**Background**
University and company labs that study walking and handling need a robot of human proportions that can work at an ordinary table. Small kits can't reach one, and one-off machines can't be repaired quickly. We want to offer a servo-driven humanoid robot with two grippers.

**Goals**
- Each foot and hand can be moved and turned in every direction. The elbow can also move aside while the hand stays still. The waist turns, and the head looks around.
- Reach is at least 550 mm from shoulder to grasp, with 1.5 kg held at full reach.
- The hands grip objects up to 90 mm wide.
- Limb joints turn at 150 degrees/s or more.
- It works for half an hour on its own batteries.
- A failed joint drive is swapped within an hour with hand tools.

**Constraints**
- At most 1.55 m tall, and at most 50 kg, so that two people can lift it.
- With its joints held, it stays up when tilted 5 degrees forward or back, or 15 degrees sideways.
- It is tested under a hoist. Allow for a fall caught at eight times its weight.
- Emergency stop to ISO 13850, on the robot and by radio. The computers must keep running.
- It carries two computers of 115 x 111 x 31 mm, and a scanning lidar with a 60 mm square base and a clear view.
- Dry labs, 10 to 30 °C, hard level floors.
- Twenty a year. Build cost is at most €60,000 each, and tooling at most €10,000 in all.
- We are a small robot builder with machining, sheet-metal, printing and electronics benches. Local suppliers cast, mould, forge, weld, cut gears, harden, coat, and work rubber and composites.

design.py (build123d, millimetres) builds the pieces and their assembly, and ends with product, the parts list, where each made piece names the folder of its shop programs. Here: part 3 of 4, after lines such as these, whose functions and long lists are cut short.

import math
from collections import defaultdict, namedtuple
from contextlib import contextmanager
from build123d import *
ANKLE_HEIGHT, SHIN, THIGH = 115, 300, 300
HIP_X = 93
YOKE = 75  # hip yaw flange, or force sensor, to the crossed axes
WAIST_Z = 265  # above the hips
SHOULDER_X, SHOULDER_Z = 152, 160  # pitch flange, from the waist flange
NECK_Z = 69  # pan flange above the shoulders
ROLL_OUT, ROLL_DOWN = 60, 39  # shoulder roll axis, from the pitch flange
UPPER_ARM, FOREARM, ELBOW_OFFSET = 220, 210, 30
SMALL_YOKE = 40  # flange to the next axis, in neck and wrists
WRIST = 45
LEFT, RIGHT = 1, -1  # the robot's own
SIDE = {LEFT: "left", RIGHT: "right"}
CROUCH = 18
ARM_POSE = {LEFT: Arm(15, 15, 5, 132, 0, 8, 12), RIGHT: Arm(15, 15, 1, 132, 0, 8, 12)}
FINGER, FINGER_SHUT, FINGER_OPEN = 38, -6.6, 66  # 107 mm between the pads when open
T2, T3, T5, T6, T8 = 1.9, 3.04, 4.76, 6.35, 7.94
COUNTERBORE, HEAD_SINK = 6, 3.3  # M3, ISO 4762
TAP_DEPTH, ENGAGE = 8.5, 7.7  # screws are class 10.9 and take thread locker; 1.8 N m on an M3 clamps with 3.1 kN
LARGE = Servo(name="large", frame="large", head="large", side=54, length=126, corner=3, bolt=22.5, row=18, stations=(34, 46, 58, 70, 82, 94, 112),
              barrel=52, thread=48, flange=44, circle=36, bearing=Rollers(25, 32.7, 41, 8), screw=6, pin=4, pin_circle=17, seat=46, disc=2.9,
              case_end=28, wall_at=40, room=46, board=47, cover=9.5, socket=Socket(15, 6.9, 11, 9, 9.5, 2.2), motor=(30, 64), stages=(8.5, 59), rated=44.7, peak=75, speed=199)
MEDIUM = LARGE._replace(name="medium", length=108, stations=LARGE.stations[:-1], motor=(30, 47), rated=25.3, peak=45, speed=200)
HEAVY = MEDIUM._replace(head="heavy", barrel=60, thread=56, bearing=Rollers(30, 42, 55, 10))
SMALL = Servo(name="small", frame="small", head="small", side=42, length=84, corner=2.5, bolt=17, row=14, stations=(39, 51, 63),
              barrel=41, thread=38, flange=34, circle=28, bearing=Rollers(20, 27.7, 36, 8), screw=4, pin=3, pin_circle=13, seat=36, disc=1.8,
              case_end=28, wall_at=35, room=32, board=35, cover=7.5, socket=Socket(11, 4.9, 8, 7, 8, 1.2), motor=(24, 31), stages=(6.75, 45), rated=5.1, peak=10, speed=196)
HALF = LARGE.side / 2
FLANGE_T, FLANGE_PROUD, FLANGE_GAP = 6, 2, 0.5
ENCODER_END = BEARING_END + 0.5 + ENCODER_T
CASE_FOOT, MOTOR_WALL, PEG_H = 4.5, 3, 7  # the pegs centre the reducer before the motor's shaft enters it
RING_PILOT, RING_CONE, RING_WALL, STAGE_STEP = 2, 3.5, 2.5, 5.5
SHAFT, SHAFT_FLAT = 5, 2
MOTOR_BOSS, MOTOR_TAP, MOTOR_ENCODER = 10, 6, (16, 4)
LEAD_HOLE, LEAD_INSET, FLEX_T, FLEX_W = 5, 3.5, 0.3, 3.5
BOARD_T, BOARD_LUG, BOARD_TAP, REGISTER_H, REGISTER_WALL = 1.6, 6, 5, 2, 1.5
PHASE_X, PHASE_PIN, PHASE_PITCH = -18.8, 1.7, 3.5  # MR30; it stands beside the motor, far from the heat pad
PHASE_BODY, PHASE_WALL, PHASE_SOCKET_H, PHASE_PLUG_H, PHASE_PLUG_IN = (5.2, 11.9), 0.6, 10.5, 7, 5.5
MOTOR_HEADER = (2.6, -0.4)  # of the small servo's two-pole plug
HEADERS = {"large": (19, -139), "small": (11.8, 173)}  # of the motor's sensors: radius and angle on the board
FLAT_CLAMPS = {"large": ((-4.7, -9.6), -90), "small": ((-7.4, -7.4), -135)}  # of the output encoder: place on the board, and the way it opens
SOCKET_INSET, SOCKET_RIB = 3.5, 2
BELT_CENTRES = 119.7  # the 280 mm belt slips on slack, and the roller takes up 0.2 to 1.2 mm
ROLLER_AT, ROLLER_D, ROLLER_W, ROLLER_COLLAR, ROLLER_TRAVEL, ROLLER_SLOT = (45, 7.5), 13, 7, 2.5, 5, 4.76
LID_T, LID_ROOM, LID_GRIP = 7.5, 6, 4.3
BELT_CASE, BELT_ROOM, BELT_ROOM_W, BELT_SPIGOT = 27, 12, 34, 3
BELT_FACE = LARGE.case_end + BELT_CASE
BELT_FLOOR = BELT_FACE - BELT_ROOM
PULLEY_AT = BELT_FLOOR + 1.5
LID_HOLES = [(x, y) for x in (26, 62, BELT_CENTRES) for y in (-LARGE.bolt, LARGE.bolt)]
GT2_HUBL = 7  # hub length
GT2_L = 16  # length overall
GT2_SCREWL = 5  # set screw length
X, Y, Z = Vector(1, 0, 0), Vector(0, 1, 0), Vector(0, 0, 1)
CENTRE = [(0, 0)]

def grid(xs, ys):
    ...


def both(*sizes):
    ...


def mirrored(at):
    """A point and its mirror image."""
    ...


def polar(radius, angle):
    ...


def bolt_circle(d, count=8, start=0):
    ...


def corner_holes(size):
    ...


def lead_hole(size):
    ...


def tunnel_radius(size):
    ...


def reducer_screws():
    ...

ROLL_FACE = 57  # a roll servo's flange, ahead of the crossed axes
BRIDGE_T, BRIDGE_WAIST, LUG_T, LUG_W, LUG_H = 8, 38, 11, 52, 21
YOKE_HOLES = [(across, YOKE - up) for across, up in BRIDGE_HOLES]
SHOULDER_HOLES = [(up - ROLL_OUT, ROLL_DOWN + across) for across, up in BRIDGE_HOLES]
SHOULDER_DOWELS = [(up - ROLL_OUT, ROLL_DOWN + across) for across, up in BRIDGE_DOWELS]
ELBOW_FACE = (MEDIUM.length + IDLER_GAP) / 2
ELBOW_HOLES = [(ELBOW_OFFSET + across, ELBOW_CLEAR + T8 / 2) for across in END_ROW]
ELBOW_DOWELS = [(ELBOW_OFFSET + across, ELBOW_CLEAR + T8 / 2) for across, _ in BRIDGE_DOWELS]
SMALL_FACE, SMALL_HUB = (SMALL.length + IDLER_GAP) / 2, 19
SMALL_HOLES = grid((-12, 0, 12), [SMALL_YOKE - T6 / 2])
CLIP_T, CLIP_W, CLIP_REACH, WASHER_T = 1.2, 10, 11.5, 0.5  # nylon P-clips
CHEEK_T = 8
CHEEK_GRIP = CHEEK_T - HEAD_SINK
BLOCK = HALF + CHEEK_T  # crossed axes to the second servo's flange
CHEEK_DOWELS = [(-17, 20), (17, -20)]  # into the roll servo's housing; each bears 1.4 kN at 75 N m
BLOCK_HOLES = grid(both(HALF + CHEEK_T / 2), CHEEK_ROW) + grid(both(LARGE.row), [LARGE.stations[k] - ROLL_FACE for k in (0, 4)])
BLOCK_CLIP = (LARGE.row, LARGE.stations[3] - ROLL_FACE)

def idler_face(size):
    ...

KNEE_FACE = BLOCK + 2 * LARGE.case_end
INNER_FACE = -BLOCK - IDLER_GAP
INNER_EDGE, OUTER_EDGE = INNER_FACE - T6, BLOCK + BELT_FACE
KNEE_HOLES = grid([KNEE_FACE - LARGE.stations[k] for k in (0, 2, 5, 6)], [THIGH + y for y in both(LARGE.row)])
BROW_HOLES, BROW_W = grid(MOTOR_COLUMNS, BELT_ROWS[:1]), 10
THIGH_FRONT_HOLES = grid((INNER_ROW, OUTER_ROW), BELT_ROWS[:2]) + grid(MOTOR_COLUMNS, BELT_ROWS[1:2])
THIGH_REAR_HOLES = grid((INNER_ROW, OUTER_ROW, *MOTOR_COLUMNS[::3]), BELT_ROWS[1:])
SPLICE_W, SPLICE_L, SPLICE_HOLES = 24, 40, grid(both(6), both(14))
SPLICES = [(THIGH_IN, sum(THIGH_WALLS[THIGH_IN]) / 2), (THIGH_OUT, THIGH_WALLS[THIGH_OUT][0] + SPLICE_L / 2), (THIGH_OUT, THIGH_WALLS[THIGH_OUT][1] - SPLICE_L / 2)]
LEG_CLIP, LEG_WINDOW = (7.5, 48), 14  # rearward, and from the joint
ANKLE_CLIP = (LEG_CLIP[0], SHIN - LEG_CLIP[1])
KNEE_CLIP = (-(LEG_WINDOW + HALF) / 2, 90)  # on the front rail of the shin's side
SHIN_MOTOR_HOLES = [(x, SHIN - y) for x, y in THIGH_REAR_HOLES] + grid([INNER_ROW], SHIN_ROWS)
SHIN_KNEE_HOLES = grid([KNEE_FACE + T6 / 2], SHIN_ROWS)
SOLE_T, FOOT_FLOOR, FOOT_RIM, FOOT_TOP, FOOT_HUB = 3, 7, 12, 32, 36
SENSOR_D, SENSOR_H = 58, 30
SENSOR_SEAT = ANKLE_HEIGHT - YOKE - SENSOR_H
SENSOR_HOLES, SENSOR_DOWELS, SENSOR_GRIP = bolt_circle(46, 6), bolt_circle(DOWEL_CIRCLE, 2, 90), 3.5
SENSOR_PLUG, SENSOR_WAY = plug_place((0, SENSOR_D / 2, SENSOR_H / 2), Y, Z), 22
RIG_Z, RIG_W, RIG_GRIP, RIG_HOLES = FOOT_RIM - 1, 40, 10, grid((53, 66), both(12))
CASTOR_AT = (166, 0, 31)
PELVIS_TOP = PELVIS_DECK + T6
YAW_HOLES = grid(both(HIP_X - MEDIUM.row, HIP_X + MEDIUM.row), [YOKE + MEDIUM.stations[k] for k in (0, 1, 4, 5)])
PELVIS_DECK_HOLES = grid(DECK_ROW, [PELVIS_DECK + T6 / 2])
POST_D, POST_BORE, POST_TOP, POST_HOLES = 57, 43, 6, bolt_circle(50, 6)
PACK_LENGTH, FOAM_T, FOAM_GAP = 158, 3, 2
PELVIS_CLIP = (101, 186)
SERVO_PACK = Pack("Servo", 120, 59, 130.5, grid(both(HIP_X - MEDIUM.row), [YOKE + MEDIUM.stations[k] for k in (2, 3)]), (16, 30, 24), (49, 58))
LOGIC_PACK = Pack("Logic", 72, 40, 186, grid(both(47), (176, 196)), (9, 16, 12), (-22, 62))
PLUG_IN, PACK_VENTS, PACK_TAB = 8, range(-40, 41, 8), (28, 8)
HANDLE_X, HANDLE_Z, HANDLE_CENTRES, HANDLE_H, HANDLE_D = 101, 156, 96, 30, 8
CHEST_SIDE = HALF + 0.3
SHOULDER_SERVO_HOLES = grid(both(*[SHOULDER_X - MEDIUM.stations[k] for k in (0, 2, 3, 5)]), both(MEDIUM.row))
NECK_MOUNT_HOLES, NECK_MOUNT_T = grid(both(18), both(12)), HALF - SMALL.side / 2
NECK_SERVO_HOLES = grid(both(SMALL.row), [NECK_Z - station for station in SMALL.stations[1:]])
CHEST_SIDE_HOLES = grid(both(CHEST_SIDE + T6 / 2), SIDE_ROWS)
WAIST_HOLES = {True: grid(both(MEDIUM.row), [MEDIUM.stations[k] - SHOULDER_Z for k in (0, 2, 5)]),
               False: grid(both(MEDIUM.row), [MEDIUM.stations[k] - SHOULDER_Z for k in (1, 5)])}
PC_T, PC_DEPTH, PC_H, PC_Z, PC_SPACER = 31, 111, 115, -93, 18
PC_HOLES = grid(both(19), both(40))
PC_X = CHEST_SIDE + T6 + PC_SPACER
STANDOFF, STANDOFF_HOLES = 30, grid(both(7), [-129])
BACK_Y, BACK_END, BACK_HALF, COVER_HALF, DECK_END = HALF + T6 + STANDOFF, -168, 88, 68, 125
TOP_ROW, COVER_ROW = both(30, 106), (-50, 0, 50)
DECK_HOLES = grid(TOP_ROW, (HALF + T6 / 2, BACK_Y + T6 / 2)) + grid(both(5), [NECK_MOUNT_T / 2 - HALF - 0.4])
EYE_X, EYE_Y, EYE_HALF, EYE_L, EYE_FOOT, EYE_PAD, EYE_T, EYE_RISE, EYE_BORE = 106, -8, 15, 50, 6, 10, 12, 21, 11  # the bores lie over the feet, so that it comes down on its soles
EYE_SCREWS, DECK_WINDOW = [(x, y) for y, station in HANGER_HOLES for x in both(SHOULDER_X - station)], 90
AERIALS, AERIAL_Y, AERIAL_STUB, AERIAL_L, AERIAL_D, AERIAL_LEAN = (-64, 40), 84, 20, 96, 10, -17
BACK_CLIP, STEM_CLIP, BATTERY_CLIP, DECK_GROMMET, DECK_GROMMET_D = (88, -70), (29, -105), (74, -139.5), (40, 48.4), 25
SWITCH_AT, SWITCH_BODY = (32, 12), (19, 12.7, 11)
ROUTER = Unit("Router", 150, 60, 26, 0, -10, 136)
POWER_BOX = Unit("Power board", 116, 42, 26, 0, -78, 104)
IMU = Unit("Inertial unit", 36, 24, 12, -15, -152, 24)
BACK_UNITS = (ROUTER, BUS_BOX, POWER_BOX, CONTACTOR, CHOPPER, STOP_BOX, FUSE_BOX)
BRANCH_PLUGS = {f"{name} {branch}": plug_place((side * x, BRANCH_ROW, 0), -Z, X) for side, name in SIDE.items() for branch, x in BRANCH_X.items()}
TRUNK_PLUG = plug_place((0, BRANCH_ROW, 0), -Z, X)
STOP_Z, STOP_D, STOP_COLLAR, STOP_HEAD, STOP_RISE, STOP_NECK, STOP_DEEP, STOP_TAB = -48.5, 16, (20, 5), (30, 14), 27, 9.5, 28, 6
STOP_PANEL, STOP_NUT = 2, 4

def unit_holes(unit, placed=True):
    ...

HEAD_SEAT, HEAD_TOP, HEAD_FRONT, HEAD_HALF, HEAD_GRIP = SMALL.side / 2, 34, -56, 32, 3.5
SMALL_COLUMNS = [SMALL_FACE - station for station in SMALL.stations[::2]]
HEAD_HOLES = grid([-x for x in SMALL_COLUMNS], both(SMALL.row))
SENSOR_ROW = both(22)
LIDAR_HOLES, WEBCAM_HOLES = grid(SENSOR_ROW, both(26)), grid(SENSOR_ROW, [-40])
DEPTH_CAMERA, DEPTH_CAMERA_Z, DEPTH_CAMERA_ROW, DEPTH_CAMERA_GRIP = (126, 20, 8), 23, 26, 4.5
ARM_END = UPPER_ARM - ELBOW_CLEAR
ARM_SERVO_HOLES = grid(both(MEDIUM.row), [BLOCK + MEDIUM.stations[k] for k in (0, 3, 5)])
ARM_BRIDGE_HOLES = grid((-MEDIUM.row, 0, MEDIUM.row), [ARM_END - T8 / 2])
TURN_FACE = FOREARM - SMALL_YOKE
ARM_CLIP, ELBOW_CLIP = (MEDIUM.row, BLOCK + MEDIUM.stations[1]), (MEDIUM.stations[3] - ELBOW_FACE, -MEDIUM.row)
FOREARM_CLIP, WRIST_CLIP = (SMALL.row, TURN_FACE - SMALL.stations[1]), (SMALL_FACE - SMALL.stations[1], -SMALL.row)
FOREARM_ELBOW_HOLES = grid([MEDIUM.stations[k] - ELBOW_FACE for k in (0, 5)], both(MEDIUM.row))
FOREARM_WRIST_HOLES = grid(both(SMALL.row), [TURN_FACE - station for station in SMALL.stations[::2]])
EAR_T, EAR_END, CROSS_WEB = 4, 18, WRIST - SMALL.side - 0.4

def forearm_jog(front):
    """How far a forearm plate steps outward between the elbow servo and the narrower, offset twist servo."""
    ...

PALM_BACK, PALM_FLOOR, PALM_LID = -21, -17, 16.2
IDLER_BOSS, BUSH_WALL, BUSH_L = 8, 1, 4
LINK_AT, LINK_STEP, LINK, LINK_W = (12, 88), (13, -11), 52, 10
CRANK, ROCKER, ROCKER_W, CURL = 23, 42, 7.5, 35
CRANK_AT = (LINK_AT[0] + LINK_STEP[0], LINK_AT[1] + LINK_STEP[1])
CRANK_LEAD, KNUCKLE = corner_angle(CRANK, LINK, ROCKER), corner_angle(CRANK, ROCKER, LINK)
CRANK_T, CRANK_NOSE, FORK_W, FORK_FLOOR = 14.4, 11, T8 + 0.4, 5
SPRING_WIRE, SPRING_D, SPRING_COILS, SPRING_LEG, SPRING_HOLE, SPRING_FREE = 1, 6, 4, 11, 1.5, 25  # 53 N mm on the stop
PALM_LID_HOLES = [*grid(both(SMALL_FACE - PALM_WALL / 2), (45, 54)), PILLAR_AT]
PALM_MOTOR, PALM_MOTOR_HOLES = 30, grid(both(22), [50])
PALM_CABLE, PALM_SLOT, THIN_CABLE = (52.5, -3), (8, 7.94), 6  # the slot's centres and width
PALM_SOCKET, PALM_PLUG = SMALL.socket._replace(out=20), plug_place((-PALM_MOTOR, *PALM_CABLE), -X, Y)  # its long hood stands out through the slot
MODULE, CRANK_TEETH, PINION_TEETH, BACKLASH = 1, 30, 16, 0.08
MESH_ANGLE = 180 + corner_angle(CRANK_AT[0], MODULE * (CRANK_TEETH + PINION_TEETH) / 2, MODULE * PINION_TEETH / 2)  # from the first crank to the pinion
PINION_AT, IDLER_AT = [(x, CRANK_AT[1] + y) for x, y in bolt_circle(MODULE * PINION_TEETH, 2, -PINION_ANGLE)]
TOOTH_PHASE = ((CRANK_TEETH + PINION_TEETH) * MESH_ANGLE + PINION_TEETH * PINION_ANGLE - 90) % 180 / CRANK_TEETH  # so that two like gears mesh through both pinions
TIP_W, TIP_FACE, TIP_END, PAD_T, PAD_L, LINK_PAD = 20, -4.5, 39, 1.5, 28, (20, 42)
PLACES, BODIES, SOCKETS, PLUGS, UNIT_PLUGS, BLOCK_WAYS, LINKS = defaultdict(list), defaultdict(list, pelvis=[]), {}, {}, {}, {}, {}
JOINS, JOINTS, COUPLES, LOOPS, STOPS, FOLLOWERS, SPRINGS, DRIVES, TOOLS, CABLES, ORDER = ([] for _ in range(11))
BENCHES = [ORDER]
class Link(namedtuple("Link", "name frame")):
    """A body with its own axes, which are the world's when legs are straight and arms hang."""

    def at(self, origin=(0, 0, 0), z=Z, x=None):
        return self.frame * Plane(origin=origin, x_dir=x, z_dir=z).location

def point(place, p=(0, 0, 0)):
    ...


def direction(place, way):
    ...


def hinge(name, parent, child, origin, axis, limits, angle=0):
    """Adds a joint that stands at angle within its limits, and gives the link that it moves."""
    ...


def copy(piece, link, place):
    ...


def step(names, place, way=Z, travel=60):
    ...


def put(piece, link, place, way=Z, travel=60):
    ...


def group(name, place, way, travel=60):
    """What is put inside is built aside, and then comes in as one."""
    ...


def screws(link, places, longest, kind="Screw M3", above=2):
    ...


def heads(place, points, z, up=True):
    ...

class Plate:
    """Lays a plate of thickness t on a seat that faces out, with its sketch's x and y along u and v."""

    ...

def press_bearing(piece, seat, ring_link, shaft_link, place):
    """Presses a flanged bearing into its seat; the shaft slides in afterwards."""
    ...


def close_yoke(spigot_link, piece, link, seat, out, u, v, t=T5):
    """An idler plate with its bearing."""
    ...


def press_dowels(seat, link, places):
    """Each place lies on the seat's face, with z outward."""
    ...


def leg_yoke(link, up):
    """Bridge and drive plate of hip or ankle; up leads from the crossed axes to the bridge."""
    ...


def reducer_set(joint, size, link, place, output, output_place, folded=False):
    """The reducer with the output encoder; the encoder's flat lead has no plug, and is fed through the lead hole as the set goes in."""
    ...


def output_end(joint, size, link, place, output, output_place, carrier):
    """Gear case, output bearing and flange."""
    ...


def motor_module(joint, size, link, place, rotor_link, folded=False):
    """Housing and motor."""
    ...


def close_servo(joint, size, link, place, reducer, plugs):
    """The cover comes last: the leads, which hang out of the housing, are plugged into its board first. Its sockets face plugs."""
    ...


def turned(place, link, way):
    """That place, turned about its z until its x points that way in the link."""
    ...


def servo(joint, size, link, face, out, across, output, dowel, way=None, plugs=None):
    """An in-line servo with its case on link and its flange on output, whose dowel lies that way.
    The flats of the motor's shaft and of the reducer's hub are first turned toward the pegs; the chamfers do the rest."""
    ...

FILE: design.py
def crossed_block(joint, size, block, yoke, toward, plugs, feed, idler):
    """Screws a cheek to the flange that is there, sets the roll servo on its dowels, and clamps both between two plates. Of its two cables, the one that arrives lies toward feed."""
    up = Y.cross(toward)

    def doweled_cheek(piece, out):
        with group(f"{joint} {piece.lower()}", block.frame, -toward):
            cheek = Plate(piece, block, out * HALF, out, Y, out.cross(Y), CHEEK_T)
            press_dowels(cheek.name, block, [block.at(out * HALF + Y * x + out.cross(Y) * y, -out) for x, y in CHEEK_DOWELS])

    doweled_cheek("Drive cheek", toward)
    screws(block, heads(block.at(toward * BLOCK, -toward, Y), bolt_circle(size.circle), CHEEK_GRIP), CHEEK_GRIP + FLANGE_T)
    servo(joint, size, block, (0, -ROLL_FACE, 0), -Y, toward, yoke, X, way=-toward, plugs=plugs)
    if idler:
        doweled_cheek("Idler cheek", -toward)
    for out in (up, -up):
        Plate("Block plate", block, out * HALF, out, toward, Y, T3).screw([p for p in BLOCK_HOLES if idler or p[0] > -HALF])
    seat = plugs * (HALF + T3) + Y * BLOCK_CLIP[1]
    BLOCK_WAYS[joint] = [clip(d, block.name, seat + row * BLOCK_CLIP[0], plugs, -row, way, T3) for d, row, way in ((7 if idler else 8, feed, Y), (7, -feed, -Y))]


def folded_joint(side, where, limb, centre, along, block, yoke):
    """Hip or ankle: the folded pitch drive on the limb, and the roll servo in its block."""
    joint, out = f"{SIDE[side]} {where} pitch", side * X
    place = limb.at(centre + out * BLOCK, -out, along)
    case, flange = put("Belt case", limb, place), turned(place, block, Y)
    shaft, carrier = reducer_set(joint, LARGE, limb, place, block, flange, folded=True)
    screws(limb, heads(place, reducer_screws(), -BELT_FLOOR, up=False), 8, "Sunk screw M3")
    output_end(joint, LARGE, limb, place, block, flange, carrier)
    motor_axis, foot = place * Pos(BELT_CENTRES, 0, 0), heads(place, [ROLLER_AT], -BELT_FLOOR, up=False)[0]
    rotor, roller = (hinge(f"{joint} {name}", Link(limb.name, axis), f"{joint} {name}", (0, 0, 0), Z, None) for name, axis in (("rotor", motor_axis), ("roller", foot)))
    press_bearing("Shaft bearing", case, limb, rotor, motor_axis * Pos(0, 0, -BELT_FLOOR))
    rim = copy("Roller rim", roller, foot * Pos(0, 0, ROLLER_COLLAR))
    step([copy("Roller hub", limb, foot), rim], foot)
    screws(limb, heads(foot, CENTRE, ROLLER_COLLAR + ROLLER_W), 16, "Screw M4")
    put("Nut M4", limb, place * Pos(*ROLLER_AT, -LARGE.case_end - BELT_ROOM), Z, 15)
    crossed_block(f"{SIDE[side]} {where} roll", LARGE, block, yoke, out, -along, out * along.Z, idler=True)
    module = motor_axis * Pos(0, 0, -2 * LARGE.case_end) * Rot(180, 0, 0)
    with group(f"{joint} motor", place, Z):
        motor_module(joint, LARGE, limb, module, rotor, folded=True)
    screws(limb, heads(motor_axis, corner_holes(LARGE), HEAD_SINK - BELT_FACE, up=False), 30)
    close_servo(joint, LARGE, limb, module, place, along)
    pulleys = []
    for link, axis in ((rotor, motor_axis), (shaft, place)):
        pulleys.append(put("Pulley", link, axis * Pos(0, 0, -PULLEY_AT - GT2_L), -Z, 20))
        for way, tip in ((X, SHAFT_FLAT), (Y, SHAFT / 2)):
            put("Set screw M3x5", link, Link(link.name, axis).at(way * (tip + GT2_SCREWL) - Z * (PULLEY_AT + GT2_L - GT2_HUBL / 2), way), Z, 8)
    belt = copy("Belt", limb, place * Pos(0, 0, -PULLEY_AT))
    BENCHES[-1].append({"put": [belt], "in_place": "wound"})  # it is endless, and slides on together with both pulleys
    put("Belt lid", limb, place * Pos(0, 0, -BELT_FACE), -Z)
    screws(limb, heads(place, LID_HOLES, -BELT_FACE - LID_GRIP, up=False), LID_GRIP + ENGAGE)
    COUPLES.append({"follows": rotor.name, "drive": shaft.name, "between": pulleys, "belt": belt})
    COUPLES.append({"follows": roller.name, "drive": shaft.name, "between": [rim, pulleys[1]], "belt": belt, "crossed": True})  # it runs on the belt's back


def build_foot(side, foot):
    floor = foot.at((0, 0, -ANKLE_HEIGHT))
    plate = put(f"Foot {SIDE[side]}", foot, floor)
    JOINS.append([put("Sole", foot, floor if side == LEFT else floor * Pos(0, 0, SOLE_T) * Rot(0, 180, 0), -side * Z), plate, "glue"])
    rig = floor * Rot(0, 0, 90 - side * 90)
    put("Outrigger", foot, rig)
    screws(foot, heads(rig, RIG_HOLES, RIG_Z + RIG_GRIP), RIG_GRIP + ENGAGE, "Screw M4")
    step([copy(piece, foot, rig * Pos(*CASTOR_AT)) for piece in ("Castor cup", "Castor ball")], rig, -Z)  # the ball rolls freely in its cup
    sensor = put("Force sensor", foot, floor * Pos(0, 0, SENSOR_SEAT))
    press_dowels(sensor, foot, heads(floor, SENSOR_DOWELS, SENSOR_SEAT + SENSOR_H))
    screws(foot, heads(floor, SENSOR_HOLES, SENSOR_SEAT - SENSOR_GRIP, up=False), SENSOR_GRIP + ENGAGE)
    plug_unit(f"{SIDE[side]} force sensor", "Force sensor plug", SMALL.socket, foot, floor * Pos(0, 0, SENSOR_SEAT) * SENSOR_PLUG)
    return leg_yoke(foot, -Z)


def build_leg(side, pelvis, yoke):
    name, out = SIDE[side], side * X
    hip = hinge(f"{name} hip roll", yoke, f"{name} hip block", (0, 0, 0), -side * Y, (-55, 55))
    thigh = hinge(f"{name} hip pitch", hip, f"{name} thigh", (0, 0, 0), -X, (-70, 70), CROUCH)
    shin = hinge(f"{name} knee", thigh, f"{name} shin", (0, 0, -THIGH), X, (0, 125), 2 * CROUCH)
    ankle = hinge(f"{name} ankle pitch", shin, f"{name} ankle block", (0, 0, -SHIN), -X, (-80, 80), CROUCH)
    foot = hinge(f"{name} ankle roll", ankle, f"{name} foot", (0, 0, 0), -side * Y, (-45, 45))
    seams = [(out * edge - Z * down, out * math.copysign(1, edge)) for edge, down in SPLICES]

    def screw_splice(seat, wall, half):
        screws(thigh, [thigh.at(seat + half * x - Z * y, wall) for x, y in SPLICE_HOLES if x > 0], T3 + ENGAGE, "Sunk screw M3")

    hip_plate = leg_yoke(yoke, Z)
    with group(f"{name} leg", pelvis.frame, Y, 160):
        folded_joint(side, "hip", thigh, Vector(), -Z, hip, yoke)
        close_yoke(hip, "Thigh side", thigh, out * INNER_FACE, -out, Y, -Z, T6)
        rear = Plate(f"Thigh rear {name}", thigh, Y * HALF, Y, out, -Z, T3, handed=True).screw(THIGH_REAR_HOLES)
        servo(f"{name} knee", LARGE, thigh, out * KNEE_FACE - Z * THIGH, out, Z, shin, Y, way=-Y)
        rear.screw(KNEE_HOLES)
        for seat, wall in seams:
            Plate("Thigh splice", thigh, seat - wall * T3, -wall, Y, Z, T8, way=-Y)
            screw_splice(seat, wall, Y)
        with group(f"{name} thigh front", thigh.frame, -Y):
            front = Plate(f"Thigh front {name}", thigh, -Y * HALF, -Y, out, -Z, T3, handed=True)
            Plate("Brow bar", thigh, -Y * HALF, Y, out, -Z, T8)
            front.screw(BROW_HOLES)
        for seat, wall in seams:  # the sunk heads place the front half, so they go in first
            screw_splice(seat, wall, -Y)
        front.screw(THIGH_FRONT_HOLES + KNEE_HOLES)
        with group(f"{name} lower leg", shin.frame, -out, 150):
            folded_joint(side, "ankle", shin, -Z * SHIN, Z, ankle, foot)
            with group(f"{name} shin side", shin.frame, -out):
                inner = Plate("Shin side", shin, out * INNER_FACE, -out, Y, -Z, T6)
                for link, z in ((thigh, 0), (ankle, -SHIN)):
                    press_bearing("Idler bearing", inner.name, shin, link, shin.at(out * INNER_FACE + Z * z, -out))
            skins = [Plate(piece, shin, way * HALF, way, out, -Z, T3).screw(SHIN_MOTOR_HOLES) for piece, way in (("Shin front", -Y), ("Shin rear", Y))]
        Plate("Knee plate", shin, out * KNEE_FACE, out, Y, -Z, T6).screw_to_flange(LARGE)
        for skin in skins:
            skin.screw(SHIN_KNEE_HOLES)
        with group(f"{name} foot with sensor", foot.frame, -Y, 200):
            ankle_plate = build_foot(side, foot)
        ankle_plate.screw_to_flange(LARGE)
        close_yoke(ankle, "Leg idler plate", foot, Y * idler_face(LARGE), Y, X, -Z).screw(YOKE_HOLES)
    hip_plate.screw_to_flange(LARGE)
    close_yoke(hip, "Leg idler plate", yoke, Y * idler_face(LARGE), Y, -X, Z).screw(YOKE_HOLES)

def build_pelvis(pelvis):
    top = pelvis.at((0, 0, WAIST_Z), -Z, X)
    put("Waist post", pelvis, top)
    screws(pelvis, heads(top, bolt_circle(MEDIUM.circle), POST_TOP), POST_TOP + FLANGE_T)
    Plate("Pelvis deck", pelvis, Z * PELVIS_TOP, -Z, Y, X, T6).screw([(y, x) for x, y in POST_HOLES])
    rear = Plate("Pelvis rear", pelvis, Y * HALF, Y, -X, Z, T5).screw(PELVIS_DECK_HOLES)
    yokes = {side: hinge(f"{name} hip yaw", pelvis, f"{name} hip yoke", (side * HIP_X, 0, 0), side * Z, (-80, 80)) for side, name in SIDE.items()}
    for side, yoke in yokes.items():
        servo(f"{SIDE[side]} hip yaw", HEAVY, pelvis, (side * HIP_X, 0, YOKE), -Z, -side * X, yoke, Y, way=-Y)
    rear.screw(YAW_HOLES)
    with group("pelvis front", pelvis.frame, -Y):
        front = Plate("Pelvis front", pelvis, -Y * HALF, -Y, X, Z, T5)
        for x in both(HANDLE_X):
            place = pelvis.at((x, -HALF - T5, HANDLE_Z), -Y, X)
            put("Handle", pelvis, place)
            screws(pelvis, heads(place, grid([0], both(HANDLE_CENTRES / 2)), -T5, up=False), T5 + ENGAGE, "Sunk screw M3")
    front.screw(PELVIS_DECK_HOLES + YAW_HOLES)
    return yokes


def load_packs(pelvis):
    for pack, engage in ((SERVO_PACK, T5 + ENGAGE), (LOGIC_PACK, T5)):
        put(f"{pack.name} battery", pelvis, pelvis.at((0, 0, pack.z)), -Y, PACK_LENGTH)
        for out in (Y, -Y):
            with group(f"{pack.name} battery cover {'rear' if out.Y > 0 else 'front'}", pelvis.frame, out):
                cover = Plate(f"{pack.name} battery cover", pelvis, out * (HALF + T5) + Z * pack.z, out, Z.cross(out), Z, T2)
                JOINS.append([put("Foam pad", pelvis, pelvis.at(out * (PACK_LENGTH / 2 + FOAM_GAP) + Z * pack.z, out, X), -Z), cover.name, "glue"])
            cover.screw([(x, z - pack.z) for x, z in pack.holes], engage)
    for pack in (SERVO_PACK, LOGIC_PACK):
        put(f"{pack.name} battery plug", pelvis, pelvis.at((*pack.plug_at, pack.z + pack.height / 2)), Z, PLUG_IN + 2)


def build_chest(chest, pelvis, neck, shoulders):
    with group("chest rear", chest.frame, Y):
        rear = Plate("Chest rear", chest, Y * HALF, Y, -X, Z, T6)
        step([copy("Standoff", chest, chest.at((x, HALF + T6, z), Y)) for x, z in STANDOFF_HOLES], chest.frame, Y)
    servo("waist", HEAVY, chest, -Z * SHOULDER_Z, -Z, -X, pelvis, X, way=-Y, plugs=Y)
    for side, shoulder in shoulders.items():
        servo(f"{SIDE[side]} shoulder pitch", HEAVY, chest, side * X * SHOULDER_X, side * X, -Z, shoulder, Y, way=-Y, plugs=Y)
    with group("neck drive", chest.frame, -Y):
        servo("neck pan", SMALL, chest, Z * NECK_Z, Z, X, neck, -X)
        for out in (-Y, Y):
            Plate("Neck mount", chest, out * SMALL.side / 2, out, Z.cross(out), Z, NECK_MOUNT_T).screw(NECK_SERVO_HOLES, grip=NECK_MOUNT_T - 3.2)
    for out in (X, -X):
        with group(f"{SIDE[out.X]} computer", chest.frame, out, 120):
            Plate("Chest side", chest, out * CHEST_SIDE, out, Z.cross(out), Z, T6)
            place = chest.at(out * PC_X + Z * PC_Z, out, -Y)
            step([copy("Spacer", chest, at) for at in heads(place, PC_HOLES, -PC_SPACER)], place)
            step([copy("Computer", chest, place), copy("Computer ports", chest, place)], place)
            screws(chest, heads(place, PC_HOLES, -PC_SPACER - T6, up=False), 30, "Sunk screw M3")
    holes = SHOULDER_SERVO_HOLES + CHEST_SIDE_HOLES
    rear.screw(holes + WAIST_HOLES[False]).screw(NECK_MOUNT_HOLES, NECK_MOUNT_T - 0.5)
    Plate("Chest front", chest, -Y * HALF, -Y, X, Z, T3).screw(holes + WAIST_HOLES[True]).screw(NECK_MOUNT_HOLES, NECK_MOUNT_T - 0.5)
    with group("back", chest.frame, Y):
        back = Plate("Back plate", chest, Y * BACK_Y, Y, -X, Z, T6)
        for unit in (IMU, *BACK_UNITS):
            place = chest.at((unit.x, BACK_Y, unit.z), -Y, X) if unit is IMU else chest.at((unit.x, BACK_Y + T6, unit.z), Y, -X)
            put(unit.name, chest, place)
            screws(chest, heads(place, unit_holes(unit, placed=False), -T6, up=False), T6 + ENGAGE)
            if unit is POWER_BOX:
                for branch, mouth in BRANCH_PLUGS.items():
                    plug_unit(branch, "Branch plug", LARGE.socket, chest, place * mouth)
                plug_unit("trunk", "Trunk plug", SMALL.socket, chest, place * TRUNK_PLUG)
    back.screw(STANDOFF_HOLES)
    with group("deck", chest.frame, Z):
        deck = Plate("Chest deck", chest, Z * HALF, Z, X, Y, T6)
        put("Deck grommet", chest, chest.at((*DECK_GROMMET, HALF + T6)))
    step([copy("Lifting eye", chest, chest.at((x, 0, HALF + T6))) for x in both(EYE_X)], chest.frame, Z)
    deck.screw(EYE_SCREWS, grip=T6 + EYE_FOOT, kind="Screw M4").screw(DECK_HOLES)
    for x, piece in zip(AERIALS, ("Aerial leaning", "Aerial upright")):
        put(piece, chest, chest.at((x, AERIAL_Y, ROUTER.z + ROUTER.height / 2)))


def close_back(chest):
    with group("back cover", chest.frame, Y, 70):
        cover, button = Plate("Back cover", chest, Y * DECK_END, Y, -X, Z, T2), chest.at((0, DECK_END + T2, STOP_Z), Y, X)
        JOINS.append([put("Main switch", chest, chest.at((SWITCH_AT[0], DECK_END + T2, SWITCH_AT[1]), Y, X)), cover.name, "snap"])
        step([copy("Stop button body", chest, button), copy("Stop button head", chest, button)], button)
        put("Stop button nut", chest, button * Pos(0, 0, STOP_PANEL - T2), -Z, 15)
        put("Stop button contacts", chest, button, -Z, 15)
    cover.screw(grid(COVER_ROW, [HALF + T6 / 2]), 6.2)
    screws(chest, heads(chest.frame, grid(COVER_ROW, [BACK_Y + T6 / 2]), BACK_END - T2, up=False), 8)


def small_yoke(link, toward, out):
    """Bridge and drive plate of neck or wrist; the next axis, at the link's origin, lies toward from the flange."""
    Plate("Small bridge", link, -toward * SMALL_YOKE, toward, out, toward.cross(out), T6).screw_to_flange(SMALL, kind="Sunk screw M3")
    return Plate("Small drive plate", link, out * SMALL_FACE, out, out.cross(toward), -toward, T5).screw(SMALL_HOLES)


def build_head(neck):
    head = hinge("neck tilt", neck, "head", (0, 0, 0), X, (-60, 60))
    drive = small_yoke(neck, Z, -X)
    with group("sensor head", neck.frame, X, 120):
        servo("neck tilt", SMALL, head, -X * SMALL_FACE, -X, Y, neck, Y)
        put("Head block", head, head.at())
        screws(head, heads(head.frame, HEAD_HOLES, HEAD_SEAT + HEAD_GRIP), HEAD_GRIP + ENGAGE)
        for piece, holes in (("Lidar", LIDAR_HOLES), ("Webcam", WEBCAM_HOLES)):
            put(piece, head, head.at(Z * HEAD_TOP))
            screws(head, heads(head.frame, holes, HEAD_SEAT, up=False), HEAD_TOP - HEAD_SEAT + ENGAGE)
        Plate("Depth camera", head, (0, HEAD_FRONT, DEPTH_CAMERA_Z), -Y, X, Z, DEPTH_CAMERA_GRIP).screw(grid(SENSOR_ROW, [DEPTH_CAMERA_ROW - DEPTH_CAMERA_Z]))
    drive.screw_to_flange(SMALL)
    close_yoke(head, "Small idler plate", neck, X * SMALL_FACE, X, Y, -Z).screw(SMALL_HOLES)


def build_finger(finger, sign, palm, case):
    """Gives its crank gear."""
    crank = hinge(finger, palm, f"{finger} crank", (sign * CRANK_AT[0], CRANK_AT[1], 0), -sign * Z, None, FINGER)
    arm = crank.frame * Rot(0, 0, 90 - sign * CRANK_LEAD)
    rocker = hinge(f"{finger} knuckle", Link(crank.name, arm), f"{finger} rocker", (CRANK, 0, 0), -sign * Z, (0, CURL))
    link = hinge(f"{finger} link", palm, f"{finger} link", (sign * LINK_AT[0], LINK_AT[1], 0), -sign * Z, None, FINGER)
    tip = hinge(f"{finger} tip", link, f"{finger} tip", (0, LINK, 0), sign * Z, None, FINGER)
    end, between_legs = tip.at(z=sign * Z, x=sign * X), rocker.frame * Rot(0, 0, 180 - sign * KNUCKLE / 2)
    JOINS.append([put("Pin 4x20", palm, link.frame * Pos(0, 0, FORK_W / 2 + 1 - TIP_W)), case, "press"])
    with group(f"{finger} linkage", palm.frame, Z):
        gear = put("Crank gear", crank, arm * Rot(0, 0, TOOTH_PHASE))
        fork = put("Finger crank", crank, arm, -Z)
        JOINS.append([put("Pin 3x14", crank, Link(crank.name, arm).at(-Y * 7, Y)), gear, "press"])
        heel = put("Finger rocker", rocker, rocker.at(-sign * Z * T8 / 2, sign * Z, (*polar(1, 180 - sign * KNUCKLE), 0)), (*polar(-1, KNUCKLE), 0))
        spring = put("Knuckle spring", crank, between_legs, -Z)
        JOINS.append([put("Knuckle pin", crank, rocker.frame * Pos(0, 0, CRANK_T / 2 - TIP_W), -Z), fork, "glue"])
        pad_seat = put("Fingertip", tip, end, Y)
        JOINS.append([put("Finger pad", tip, end * Pos(TIP_FACE, 0, 0) * Rot(0, -90, 0)), pad_seat, "glue"])
        inner = put("Finger link", link, link.at(-Z * T8 / 2, Z, Y), -X)
        JOINS.append([put("Link pad", link, link.at(-sign * X * LINK_W / 2, -sign * X, Y), Z, 5), inner, "glue"])
        JOINS.extend([put("Pin 4x20", tip, place), pad_seat, "press"] for place in heads(end, [(0, 0), LINK_STEP], -TIP_W / 2))
    LOOPS.append({"between": [rocker.name, tip.name], "at": point(end, (*LINK_STEP, 0)), "axis": direction(end, Z)})
    STOPS.extend({"joint": f"{finger} knuckle", "at": angle, "between": [heel, fork]} for angle in (0, CURL))
    FOLLOWERS.append({"joint": f"{finger} knuckle", "between": [heel, fork], "toward": -1})
    legs = [[body.name, point(between_legs, (*polar(SPRING_LEG, way * KNUCKLE / 2), 0))] for body, way in ((crank, sign), (rocker, -sign))]
    SPRINGS.append({"copy": spring, "from": legs[0], "to": legs[1]})
    return gear


def build_gripper(name, hand):
    palm, drive, ratio = Link(hand.name, hand.at(z=Y, x=X)), f"{name} gripper", PINION_TEETH / CRANK_TEETH
    case = put("Gripper case", palm, palm.frame)
    JOINS.extend([put("Bush 6", palm, place), case, "press"] for place in heads(palm.frame, mirrored(CRANK_AT), PALM_BACK))
    first = hinge(drive, palm, f"{name} pinion", (*PINION_AT, 0), Z, (FINGER_SHUT / ratio, FINGER_OPEN / ratio), FINGER / ratio)
    second = hinge(f"{name} idler pinion", palm, f"{name} idler pinion", (*IDLER_AT, 0), -Z, None, FINGER / ratio)

    def meshing(link, sign):
        return link.frame * Rot(0, 0, MESH_ANGLE + 180 / PINION_TEETH + (MESH_ANGLE - 90 + sign * CRANK_LEAD - TOOTH_PHASE) / ratio)

    motor = [copy("Gripper motor", palm, palm.frame), copy("Gripper motor output", first, meshing(first, 1))]
    step(motor, palm.frame)
    screws(palm, heads(palm.frame, PALM_MOTOR_HOLES, PALM_BACK, up=False), PALM_FLOOR - PALM_BACK + ENGAGE)
    plug_unit(drive, "Gripper plug", PALM_SOCKET, hand, palm.frame * PALM_PLUG)
    JOINS.append([put("Pin 4x40", palm, palm.at((*IDLER_AT, PALM_BACK + 1.5))), case, "press"])
    gears = {finger: build_finger(finger, sign, palm, case) for sign, finger in ((1, f"{name} first finger"), (-1, f"{name} second finger"))}
    pinion, idler = put("Pinion", first, meshing(first, 1)), put("Idler pinion", second, meshing(second, -1))  # they slide on, greased, and the lid keeps them there
    COUPLES.append({"follows": second.name, "drive": drive, "ratio": 1, "between": [idler, pinion]})
    for (finger, gear), joint, driver in zip(gears.items(), (drive, second.name), (pinion, idler)):
        COUPLES.append({"follows": finger, "drive": joint, "ratio": ratio, "between": [gear, driver]})
    with group(f"{name} gripper lid", palm.frame, Z):
        lid = Plate("Gripper lid", palm, Z * PALM_LID, Z, X, Y, T5)
        JOINS.extend([put("Bush 8", palm, place), lid.name, "press"] for place in heads(palm.frame, mirrored(CRANK_AT), PALM_LID + T5 - BUSH_L))
    lid.screw(PALM_LID_HOLES)
    DRIVES.append({"joint": drive, "by": motor, "rated": 5, "peak": 13, "speed": 68, "brake": False})  # 90 N at the pads; the controller stops at 170 N
    TOOLS.append({"on": case, "at": point(palm.frame, (0, 145, 0)), "payload_kg": 1.5})  # at full reach, an estimate; the gripper itself holds 5 kg


def build_arm(side, shoulder):
    name, out, pose = SIDE[side], side * X, ARM_POSE[side]
    centre = out * ROLL_OUT - Z * ROLL_DOWN
    elbow = -Y * ELBOW_OFFSET - Z * UPPER_ARM
    # Hanging straight, the wrist lies against the hip at 3 degrees of roll, so the arm is calibrated at 5; it goes further in only when it is raised
    block = hinge(f"{name} shoulder roll", shoulder, f"{name} shoulder block", centre, -side * Y, (-5, 110), pose.roll)
    upper = hinge(f"{name} arm twist", block, f"{name} upper arm", (0, 0, 0), -side * Z, (-90, 90), pose.twist)
    fore = hinge(f"{name} elbow", upper, f"{name} forearm", elbow, -X, (0, 145), pose.elbow)
    cuff = hinge(f"{name} forearm twist", fore, f"{name} wrist yoke", (0, ELBOW_OFFSET, -FOREARM), -side * Z, (-90, 90), pose.turn)
    wrist = hinge(f"{name} wrist yaw", cuff, f"{name} wrist", (0, 0, 0), -side * Y, (-80, 80), pose.yaw)
    hand = hinge(f"{name} wrist pitch", wrist, f"{name} hand", (0, 0, -WRIST), -X, (-80, 80), pose.nod)

    bridge = Plate("Shoulder bridge", shoulder, (0, 0, 0), out, Y, out.cross(Y), BRIDGE_T).screw_to_flange(MEDIUM)
    press_dowels(bridge.name, shoulder, [shoulder.at(centre + out * x - Y * ROLL_FACE + Z * z, -Y) for x, z in SHOULDER_DOWELS])
    shoulder_plate = Plate("Shoulder drive plate", shoulder, centre - Y * ROLL_FACE, -Y, out, Z, T5).screw(SHOULDER_HOLES)
    with group(f"{name} upper arm with block", shoulder.frame, Y, 140):
        servo(f"{name} arm twist", HEAVY, upper, -Z * BLOCK, Z, -out, block, Y)
        crossed_block(f"{name} shoulder roll", MEDIUM, block, shoulder, -Z, -out, Z, idler=False)
        rear = Plate("Upper arm plate", upper, Y * HALF, Y, -out, -Z, T5).screw(ARM_SERVO_HOLES)
        bridge = Plate("Elbow bridge", upper, -Z * ARM_END, Z, side * Y, -out, T8, way=-Y)
        rear.screw(ARM_BRIDGE_HOLES)
        Plate("Upper arm plate", upper, -Y * HALF, -Y, -X, -Z, T5).screw(ARM_SERVO_HOLES + ARM_BRIDGE_HOLES)
        press_dowels(bridge.name, upper, [upper.at(elbow - out * ELBOW_FACE + Y * y + Z * z, -out) for y, z in ELBOW_DOWELS])
        elbow_plate = Plate("Elbow drive plate", upper, elbow - out * ELBOW_FACE, -out, Y, Z, T5).screw(ELBOW_HOLES)
    shoulder_plate.screw_to_flange(MEDIUM)
    close_yoke(block, "Shoulder idler plate", shoulder, centre + Y * idler_face(MEDIUM), Y, out, Z).screw(SHOULDER_HOLES)

    with group(f"{name} forearm with yoke", fore.frame, out, 120):
        servo(f"{name} elbow", MEDIUM, fore, -out * ELBOW_FACE, -out, -Z, upper, Y)
        rear = Plate(f"Forearm rear {name}", fore, Y * HALF, Y, out, -Z, T3, handed=True).screw(FOREARM_ELBOW_HOLES)
        servo(f"{name} forearm twist", SMALL, fore, (0, ELBOW_OFFSET, -TURN_FACE), -Z, X, cuff, Y, way=-Y)
        rear.screw(FOREARM_WRIST_HOLES, ENGAGE - forearm_jog(False), T3 + forearm_jog(False))
        front = Plate(f"Forearm front {name}", fore, -Y * HALF, -Y, out, -Z, T3, handed=True).screw(FOREARM_ELBOW_HOLES)
        front.screw(FOREARM_WRIST_HOLES, ENGAGE - forearm_jog(True), T3 + forearm_jog(True))
        cuff_plate = small_yoke(cuff, -Z, Y)
    elbow_plate.screw_to_flange(MEDIUM)
    close_yoke(fore, "Elbow idler plate", upper, elbow + out * ELBOW_FACE, out, Y, Z).screw(ELBOW_HOLES)

    with group(f"{name} wrist with gripper", cuff.frame, -Y, 30):
        put("Wrist cross", wrist, wrist.at(-Z * WRIST / 2))
        servo(f"{name} wrist yaw", SMALL, wrist, Y * SMALL_FACE, Y, Z, cuff, -X, way=Z)
        servo(f"{name} wrist pitch", SMALL, wrist, X * SMALL_FACE - Z * WRIST, X, Z, hand, -Y, way=-Z)  # its sockets face away from the hand's swing
        for ear, along, level in ((X, Y, 0), (-X, Y, 0), (Y, X, -WRIST), (-Y, X, -WRIST)):
            seat = ear * (SMALL.side / 2 + EAR_T) + Z * level
            screws(wrist, [wrist.at(seat + along * a + Z * z, ear) for a, z in grid(SMALL_COLUMNS, both(SMALL.row))], EAR_T + ENGAGE)
        for axis, index in grid(("yaw", "pitch"), (0, 1)):  # later they are reached with the wrist turned aside
            plug_in(f"{name} wrist {axis}", index)
        with group(f"{name} gripper", hand.frame, -Z):
            build_gripper(name, hand)
        Plate("Small drive plate", hand, X * SMALL_FACE, X, -Y, -Z, T5).screw_to_flange(SMALL).screw(SMALL_HOLES)
        close_yoke(wrist, "Small idler plate", hand, -X * SMALL_FACE, -X, Y, -Z).screw(SMALL_HOLES)
    cuff_plate.screw_to_flange(SMALL)
    close_yoke(wrist, "Small idler plate", cuff, -Y * SMALL_FACE, -Y, X, Z).screw(SMALL_HOLES)


# ---------------------------------------------------------------- harness
# A pulled plug leaves the frame by these moves, given for the left side
PLUG_WAYS = {"waist": [(0, 10.5, 0), (0, 0, 130)], "shoulder pitch": [(0, 10.5, 0), (20, 0, 0), (0, 0, 70)], "neck pan": [(0, 0, 55), (0, -70, 0)],
             "hip yaw": [(-42, 0, 4), (0, 90, 0)], "ankle pitch": [(40, 0, 24), (0, 80, 0)], "shoulder roll": [(-12, 0, 0), (0, 70, -70)],
             **dict.fromkeys(("hip pitch", "knee", "ankle roll"), [(-58, 0, 0)])}


def via(link, at, way):
    link = LINKS[link] if isinstance(link, str) else link
    return [link.name, point(link.frame, at), direction(link.frame, way)]


def plug_in(joint, index, fused=False):
    size, link, sockets = SOCKETS[joint]
    socket, mouth = sockets[index]
    if socket not in PLUGS:
        PLUGS[socket] = copy("Fused plug" if fused else "Small plug" if size is SMALL else "Bus plug", link, mouth)
        side = RIGHT if joint.startswith(SIDE[RIGHT]) else LEFT
        moves = [(mouth, X * (size.socket.length + 0.3)), *[(link.frame, Vector(side * x, y, z)) for x, y, z in PLUG_WAYS.get(joint.removeprefix(f"{SIDE[side]} "), ())]]
        BENCHES[-1].append({"put": [PLUGS[socket]], "path": [[round(v * move.length, 3) for v in direction(place, move)] for place, move in moves]})
        if fused:
            JOINS.append([PLUGS[socket], socket, "press"])


def leave(joint, which, way, fused=False):
    """Plugs the servo's socket that lies toward which, and gives where the cable leaves the hood; both directions lie in the axes of its link."""
    size, link, sockets = SOCKETS[joint]
    index, (_, mouth) = max(enumerate(sockets), key=lambda item: (link.frame.inverse() * item[1][1]).position.dot(which))
    plug_in(joint, index, fused)
    return leave_hood(size.socket, link, mouth, way)


def leave_hood(socket, link, mouth, way):
    hood = link.frame.inverse() * mouth * Pos(SOCKET_INSET + socket.out / 2, 0, 0)
    faces = [Vector(direction(hood, axis)) * half for axis, width in ((X, socket.out), (Y, socket.width), (Z, socket.hood)) for half in both(width / 2)]
    return via(link, hood.position + max(faces, key=lambda face: face.normalized().dot(Vector(way))), way)


def backward(through):
    body, at, way = through
    return [body, at, [-v for v in way]]


def enter(joint, which, side):
    return backward(leave(joint, which, side))


def plug_unit(name, piece, socket, link, mouth):
    """Plugs a bought unit's own socket."""
    put(piece, link, mouth, X, socket.length + socket.out)
    UNIT_PLUGS[name] = socket, link, mouth


def leave_unit(name, way):
    return leave_hood(*UNIT_PLUGS[name], way)


def cable(d, *through, finish="black rubber"):
    CABLES.append({"d": d, "finish": finish, "through": list(through)})


def clips(d, link, screw, out, asides, way, grip=0):
    """P-clips under one screw, on a face that looks out. Each cable lies aside of the screw and runs that way; grip is a plate between clip and thread."""
    link, places = LINKS[link], []
    for k, aside in enumerate(asides):
        places.append(link.at(screw + aside.normalized() * CLIP_REACH + out * 2 * CLIP_T * k, out, -aside))
        put(f"Cable clip {d}", link, places[-1], Z, 12)
    top = places[-1] * Pos(CLIP_REACH, 0, 2 * CLIP_T)
    put("Washer M3", link, top, Z, 8)
    screws(link, heads(top, CENTRE, WASHER_T), 2 * CLIP_T * len(asides) + WASHER_T + (grip + ENGAGE if grip else T6), above=d + 1)
    return [[link.name, point(place, (0, 0, d / 2 + CLIP_T)), direction(link.frame, way)] for place in places]


def clip(d, link, screw, out, aside, way, grip=0):
    return clips(d, link, screw, out, [aside], way, grip)[0]


def inner_leads(size, reducer, module, cover):
    """The motor's power lead, its sensors' lead and the output encoder's flat lead. Each is 40 mm longer than drawn, so that the cover comes off"""
    tail = size.length - size.cover - size.wall_at - MOTOR_WALL - size.motor[1]
    sensors, rim, hole = HEADERS[size.frame], size.motor[0] / 2, lead_hole(size)[0][0] + 1
    if size is SMALL:
        (x, y), lying = MOTOR_HEADER, BOARD_T + 0.7
        cable(1.3, via(cover, (rim - 0.7, y, tail), -Z), via(cover, (x + 3.5, y, lying), -X), via(cover, (x + 2.5, y, lying), -X), finish="red plastic")
        cable(1.2, via(cover, (*polar(MOTOR_ENCODER[0] / 2, 110), tail - 2), (-1, 0.6, 0)), via(cover, (-sensors[0], 4, BOARD_T + 1.5), -Y), finish="white plastic")  # into the header's side
    else:  # three cores of 1.5 mm2, in a bow beside the motor
        top = BOARD_T + PHASE_SOCKET_H + PHASE_PLUG_H
        cable(1.9, via(cover, (*polar(rim, 120), tail + 1), (*polar(1, 120), 1)), via(cover, (*polar(-PHASE_X, 120), top), Z),
              via(cover, (*polar(-PHASE_X, 150), top + 10), (*polar(1, 240), 0)), via(cover, (PHASE_X, 0, top), -Z), finish="red plastic")
        cable(1.2, via(cover, (*polar(MOTOR_ENCODER[0] / 2, sensors[1]), tail - 1), (*polar(1, sensors[1]), 0)), via(cover, (*polar(*sensors), BOARD_T), -Z), finish="white plastic")
    tunnel = tunnel_radius(size)
    way = [via(reducer, (x, 0, -z), -Z) for x, z in ((tunnel, ENCODER_END), (tunnel, size.case_end + RING_PILOT), (hole, SMALL.wall_at), (hole, size.wall_at + 2))]
    if reducer.frame is not module.frame:  # glued along the floor under the belt, and led round the motor's shaft
        up = BELT_CENTRES - BELT_ROOM_W / 2
        way += [via(reducer, (hole + 2, 0, -BELT_FLOOR - FLEX_T), X), via(reducer, (up - 2, 0, -BELT_FLOOR - FLEX_T), X), via(reducer, (up, 0, 2 - BELT_FLOOR), Z),
                via(reducer, (up, 0, 6 - BELT_FLOOR), Z), via(module, (0, 12, -size.case_end), X), via(module, (hole, 0, 2 - size.wall_at), -Z)]
    start, end = -size.wall_at - MOTOR_WALL - 1, size.cover - size.length + BOARD_T
    clamp, opens = FLAT_CLAMPS[size.frame]
    mouth, bow = (Vector(*clamp, BOARD_T + up) + Vector(*polar(ahead, opens)) for ahead, up in ((3.5, 0.7), (5, 2.2)))
    turn = sum(math.degrees(math.atan2(p.Y, p.X)) for p in ((module.frame.inverse() * cover.frame * Pos(X)).position, bow))
    way += [via(module, (*polar(hole, turn * k / 3), start + (end - start) * k / 4), -Z) for k in range(4)]  # round the motor, away from its plug
    cable(FLEX_T, *way, via(cover, bow, -Z), via(cover, mouth, (*polar(-1, opens), 0)), finish="orange plastic")


def mirrored_via(side):
    """A via for points that are given for the left side."""
    def on(link, at, way):
        return via(LINKS.get(f"{SIDE[side]} {link}", link), (side * at[0], *at[1:]), (side * way[0], *way[1:]))
    return on


def leg_cables(side):
    name, out, on = SIDE[side], side * X, mirrored_via(side)

    def leg_clips(link, at, asides=(-Y,)):
        return clips(7, f"{name} {link}", out * INNER_EDGE + Y * at[0] - Z * at[1], -out, asides, -Z)

    ring = Link("pelvis", LINKS["pelvis"].at(Z * 4 * side))  # the branches of both legs cross round the front of the waist
    stem = clips(7, "chest", -out * STEM_CLIP[0] + Y * (HALF + T6) + Z * STEM_CLIP[1], Y, (-out, out), -Z)
    rump = clips(7, "pelvis", out * PELVIS_CLIP[0] + Y * (HALF + T5) + Z * PELVIS_CLIP[1], Y, (-out, out), -Z)
    thigh, (hip_in, hip_out), (ankle_in, ankle_out) = leg_clips("thigh", LEG_CLIP, (-Y, Y)), BLOCK_WAYS[f"{name} hip roll"], BLOCK_WAYS[f"{name} ankle roll"]

    cable(7, leave_unit(f"{name} hip", -Y - Z * 0.6), stem[1], on("chest", (-20, 40, -139), (-0.2, 0, -1)), on(ring, (-52, 18, 247), (-0.4, -1, -0.4)),
          on(ring, (0, -51, 242), (1, -0.2, 0)), on("pelvis", (51, -28, 232), (1, 0.7, -0.4)), on("pelvis", (65, -10, 207), (0, 0.2, -1)), enter(f"{name} hip yaw", -Y, Z))
    cable(7, leave(f"{name} hip yaw", Y, Z), on("pelvis", (63, 0, 209), (0.2, -0.1, 1)), on("pelvis", (79, 17, 235), (0.7, 1, 0.1)), on("pelvis", (92, 39, 215), (0.1, 0.2, -1)), rump[0], on("pelvis", (88, 72, 129), (-0.1, 1, 0)),
          on("pelvis", (62, 112, 92), (-0.4, -0.2, -1)), on("hip block", (-75, 52, 46), (-0.3, -1, 0.1)), on("hip block", (-36, -27, 45), (1, 0.1, -0.2)), hip_in, enter(f"{name} hip roll", -out, -Y))
    cable(7, leave(f"{name} hip roll", out, -Y), hip_out, on("hip block", (-24, -35, 39), (-1, -0.1, -0.1)), on("thigh", (-58, -21, 11), (-0.2, 1, -0.6)), thigh[0],
          on("thigh", (-65, -5, -134), (0.5, -0.1, -1)), enter(f"{name} hip pitch", -Y, -out))

    cable(7, leave_unit(f"{name} knee", -Y - Z * 0.6), stem[0], on("chest", (-45, 39, -146), (-0.4, 0.1, -1)), on(ring, (-71, 10, 245), (-0.1, -1, -0.1)),
          on(ring, (-1, -60, 243), (1, 0, 0)), on("pelvis", (108, 10, 232), (0.3, 1, -0.1)), on("pelvis", (112, 37, 207), (0.1, 0.2, -1)), rump[1], on("pelvis", (100, 80, 133), (-0.3, 1, 0)),
          on("pelvis", (60, 122, 76), (-0.5, -0.2, -1)), on("hip block", (-60, 62, 23), (0.1, -1, -0.3)), thigh[1],
          on("thigh", (-53, 14, -137), (0.1, -0.1, -1)), on("thigh", (-21, 18, -194), (0, 0, -1)), on("thigh", (-21, 16, -233), (-0.1, -0.3, -1)), enter(f"{name} knee", Y, Z))
    cable(7, leave(f"{name} knee", -Y, -out - Y * 0.2), on("thigh", (-72, -4, -300), (-0.2, 0.4, -1)), *leg_clips("shin", KNEE_CLIP, [Y]),
          enter(f"{name} ankle pitch", -Y, Z))  # 150 mm to the clip; the folded knee bends it on 27 mm
    cable(7, leave(f"{name} ankle pitch", Y, -out), on("shin", (-57, 4, -161), (-0.7, -0.4, -1)), *leg_clips("shin", ANKLE_CLIP), on("shin", (-54, -33, -315), (0.5, -1, -0.4)),
          on("ankle block", (-16, -40, -38), (1, 0.3, 0)), ankle_in, enter(f"{name} ankle roll", out, -Y))
    cable(THIN_CABLE, leave(f"{name} ankle roll", -out, -Y, fused=True), ankle_out, on("ankle block", (-21, -17, -41), (-1, -0.5, -0.5)), on("foot", (-68, 32, -67), (0.1, 1, -0.1)),
          on("foot", (-18, 70, -84), (1, -0.3, -0.4)), backward(leave_unit(f"{name} force sensor", Y)))


def arm_cables(side):
    name, out, on = SIDE[side], side * X, mirrored_via(side)
    upper, fore, cuff, wrist, hand = (f"{name} {link}" for link in ("upper arm", "forearm", "wrist yoke", "wrist", "hand"))
    block_in, block_out = BLOCK_WAYS[f"{name} shoulder roll"]
    cable(7, leave_unit(f"{name} arm", Z - Y * 0.6), on("chest", (38, 56, -38), (0.6, -0.1, 1)), enter(f"{name} shoulder pitch", -Z, Y - Z * 0.7))
    cable(8, leave(f"{name} shoulder pitch", Z, Y + out * 0.3), on("chest", (74, 57, 1), (1, 0.1, -0.4)),
          clip(8, "chest", out * BACK_CLIP[0] + Y * BACK_Y + Z * BACK_CLIP[1], -Y, out, -Z), on("chest", (105, 37, -137), (0.3, -1, -0.4)), on("chest", (150, -30, -140), (1, -0.6, 0.3)),
          on("shoulder block", (-44, -49, -34), (0.2, 0, 1)), block_in, enter(f"{name} shoulder roll", Z, -Y - out * 0.3))
    cable(7, leave(f"{name} shoulder roll", -Z, -Y - out * 0.3), block_out, on("shoulder block", (-70, -44, -27), (-1, 0.3, -0.7)), on("upper arm", (-67, 28, -44), (1, 0.7, 0)),
          clip(7, upper, -out * ARM_CLIP[0] + Y * (HALF + T5) - Z * ARM_CLIP[1], Y, -out, -Z, T5), on("upper arm", (-32, 21, -110), (0, -1, -0.6)), enter(f"{name} arm twist", Y, Z))
    cable(7, leave(f"{name} arm twist", -Y, -Z), on("upper arm", (-31, -1, -168), (0, 0.6, -1)), on("upper arm", (-27, 25, -215), (0.2, 0.1, -1)), on("forearm", (-12, 11, 70), (0.5, 1, -0.2)),
          clip(7, fore, out * ELBOW_CLIP[0] + Y * (HALF + T3) - Z * ELBOW_CLIP[1], Y, out + Z * 0.6, out * 0.6 - Z, T3), on("forearm", (48, 41, -23), (0.2, -0.7, -1)), enter(f"{name} elbow", Y, Y - Z * 0.3))
    past_elbow = via(fore, (36, 7, -62), (-0.7, 1, -0.4)) if side == LEFT else via(fore, (-2, 11, -62), (1, 0.4, 0.1))
    cable(THIN_CABLE, leave(f"{name} elbow", -Y, -Z, fused=True), past_elbow, enter(f"{name} forearm twist", -Y, Z))
    cable(THIN_CABLE, leave(f"{name} forearm twist", Y, Y - Z * 0.6), clip(THIN_CABLE, fore, X * FOREARM_CLIP[0] + Y * (ELBOW_OFFSET + SMALL.side / 2 + T3) - Z * FOREARM_CLIP[1], Y, X, -Z, T3),
          via(cuff, (32, 70, -15), (0, -1, -1)), clip(THIN_CABLE, wrist, Vector(SMALL.side / 2 + EAR_T, *WRIST_CLIP), X, Z, -Y, EAR_T),
          via(wrist, (30, -32, 13), (-0.4, -0.5, 1)), enter(f"{name} wrist yaw", X, X))
    cable(THIN_CABLE, leave(f"{name} wrist yaw", -X, Y), via(wrist, (-9, 12, 25.5), (-0.2, 1, 0)), via(wrist, (-25.5, 36.5, 4), (-0.4, 0, -1)),
          enter(f"{name} wrist pitch", Y, Y + X * 0.3))  # round the gear case, under the yoke's swing
    cable(THIN_CABLE, leave(f"{name} wrist pitch", -Y, Y * 0.2 - X), via(hand, (-86, -2, -14), (-0.1, 0, -1)),
          backward(leave_unit(f"{name} gripper", -X)))  # 125 mm, in a bow across the idler; full pitch bends it on 25 mm
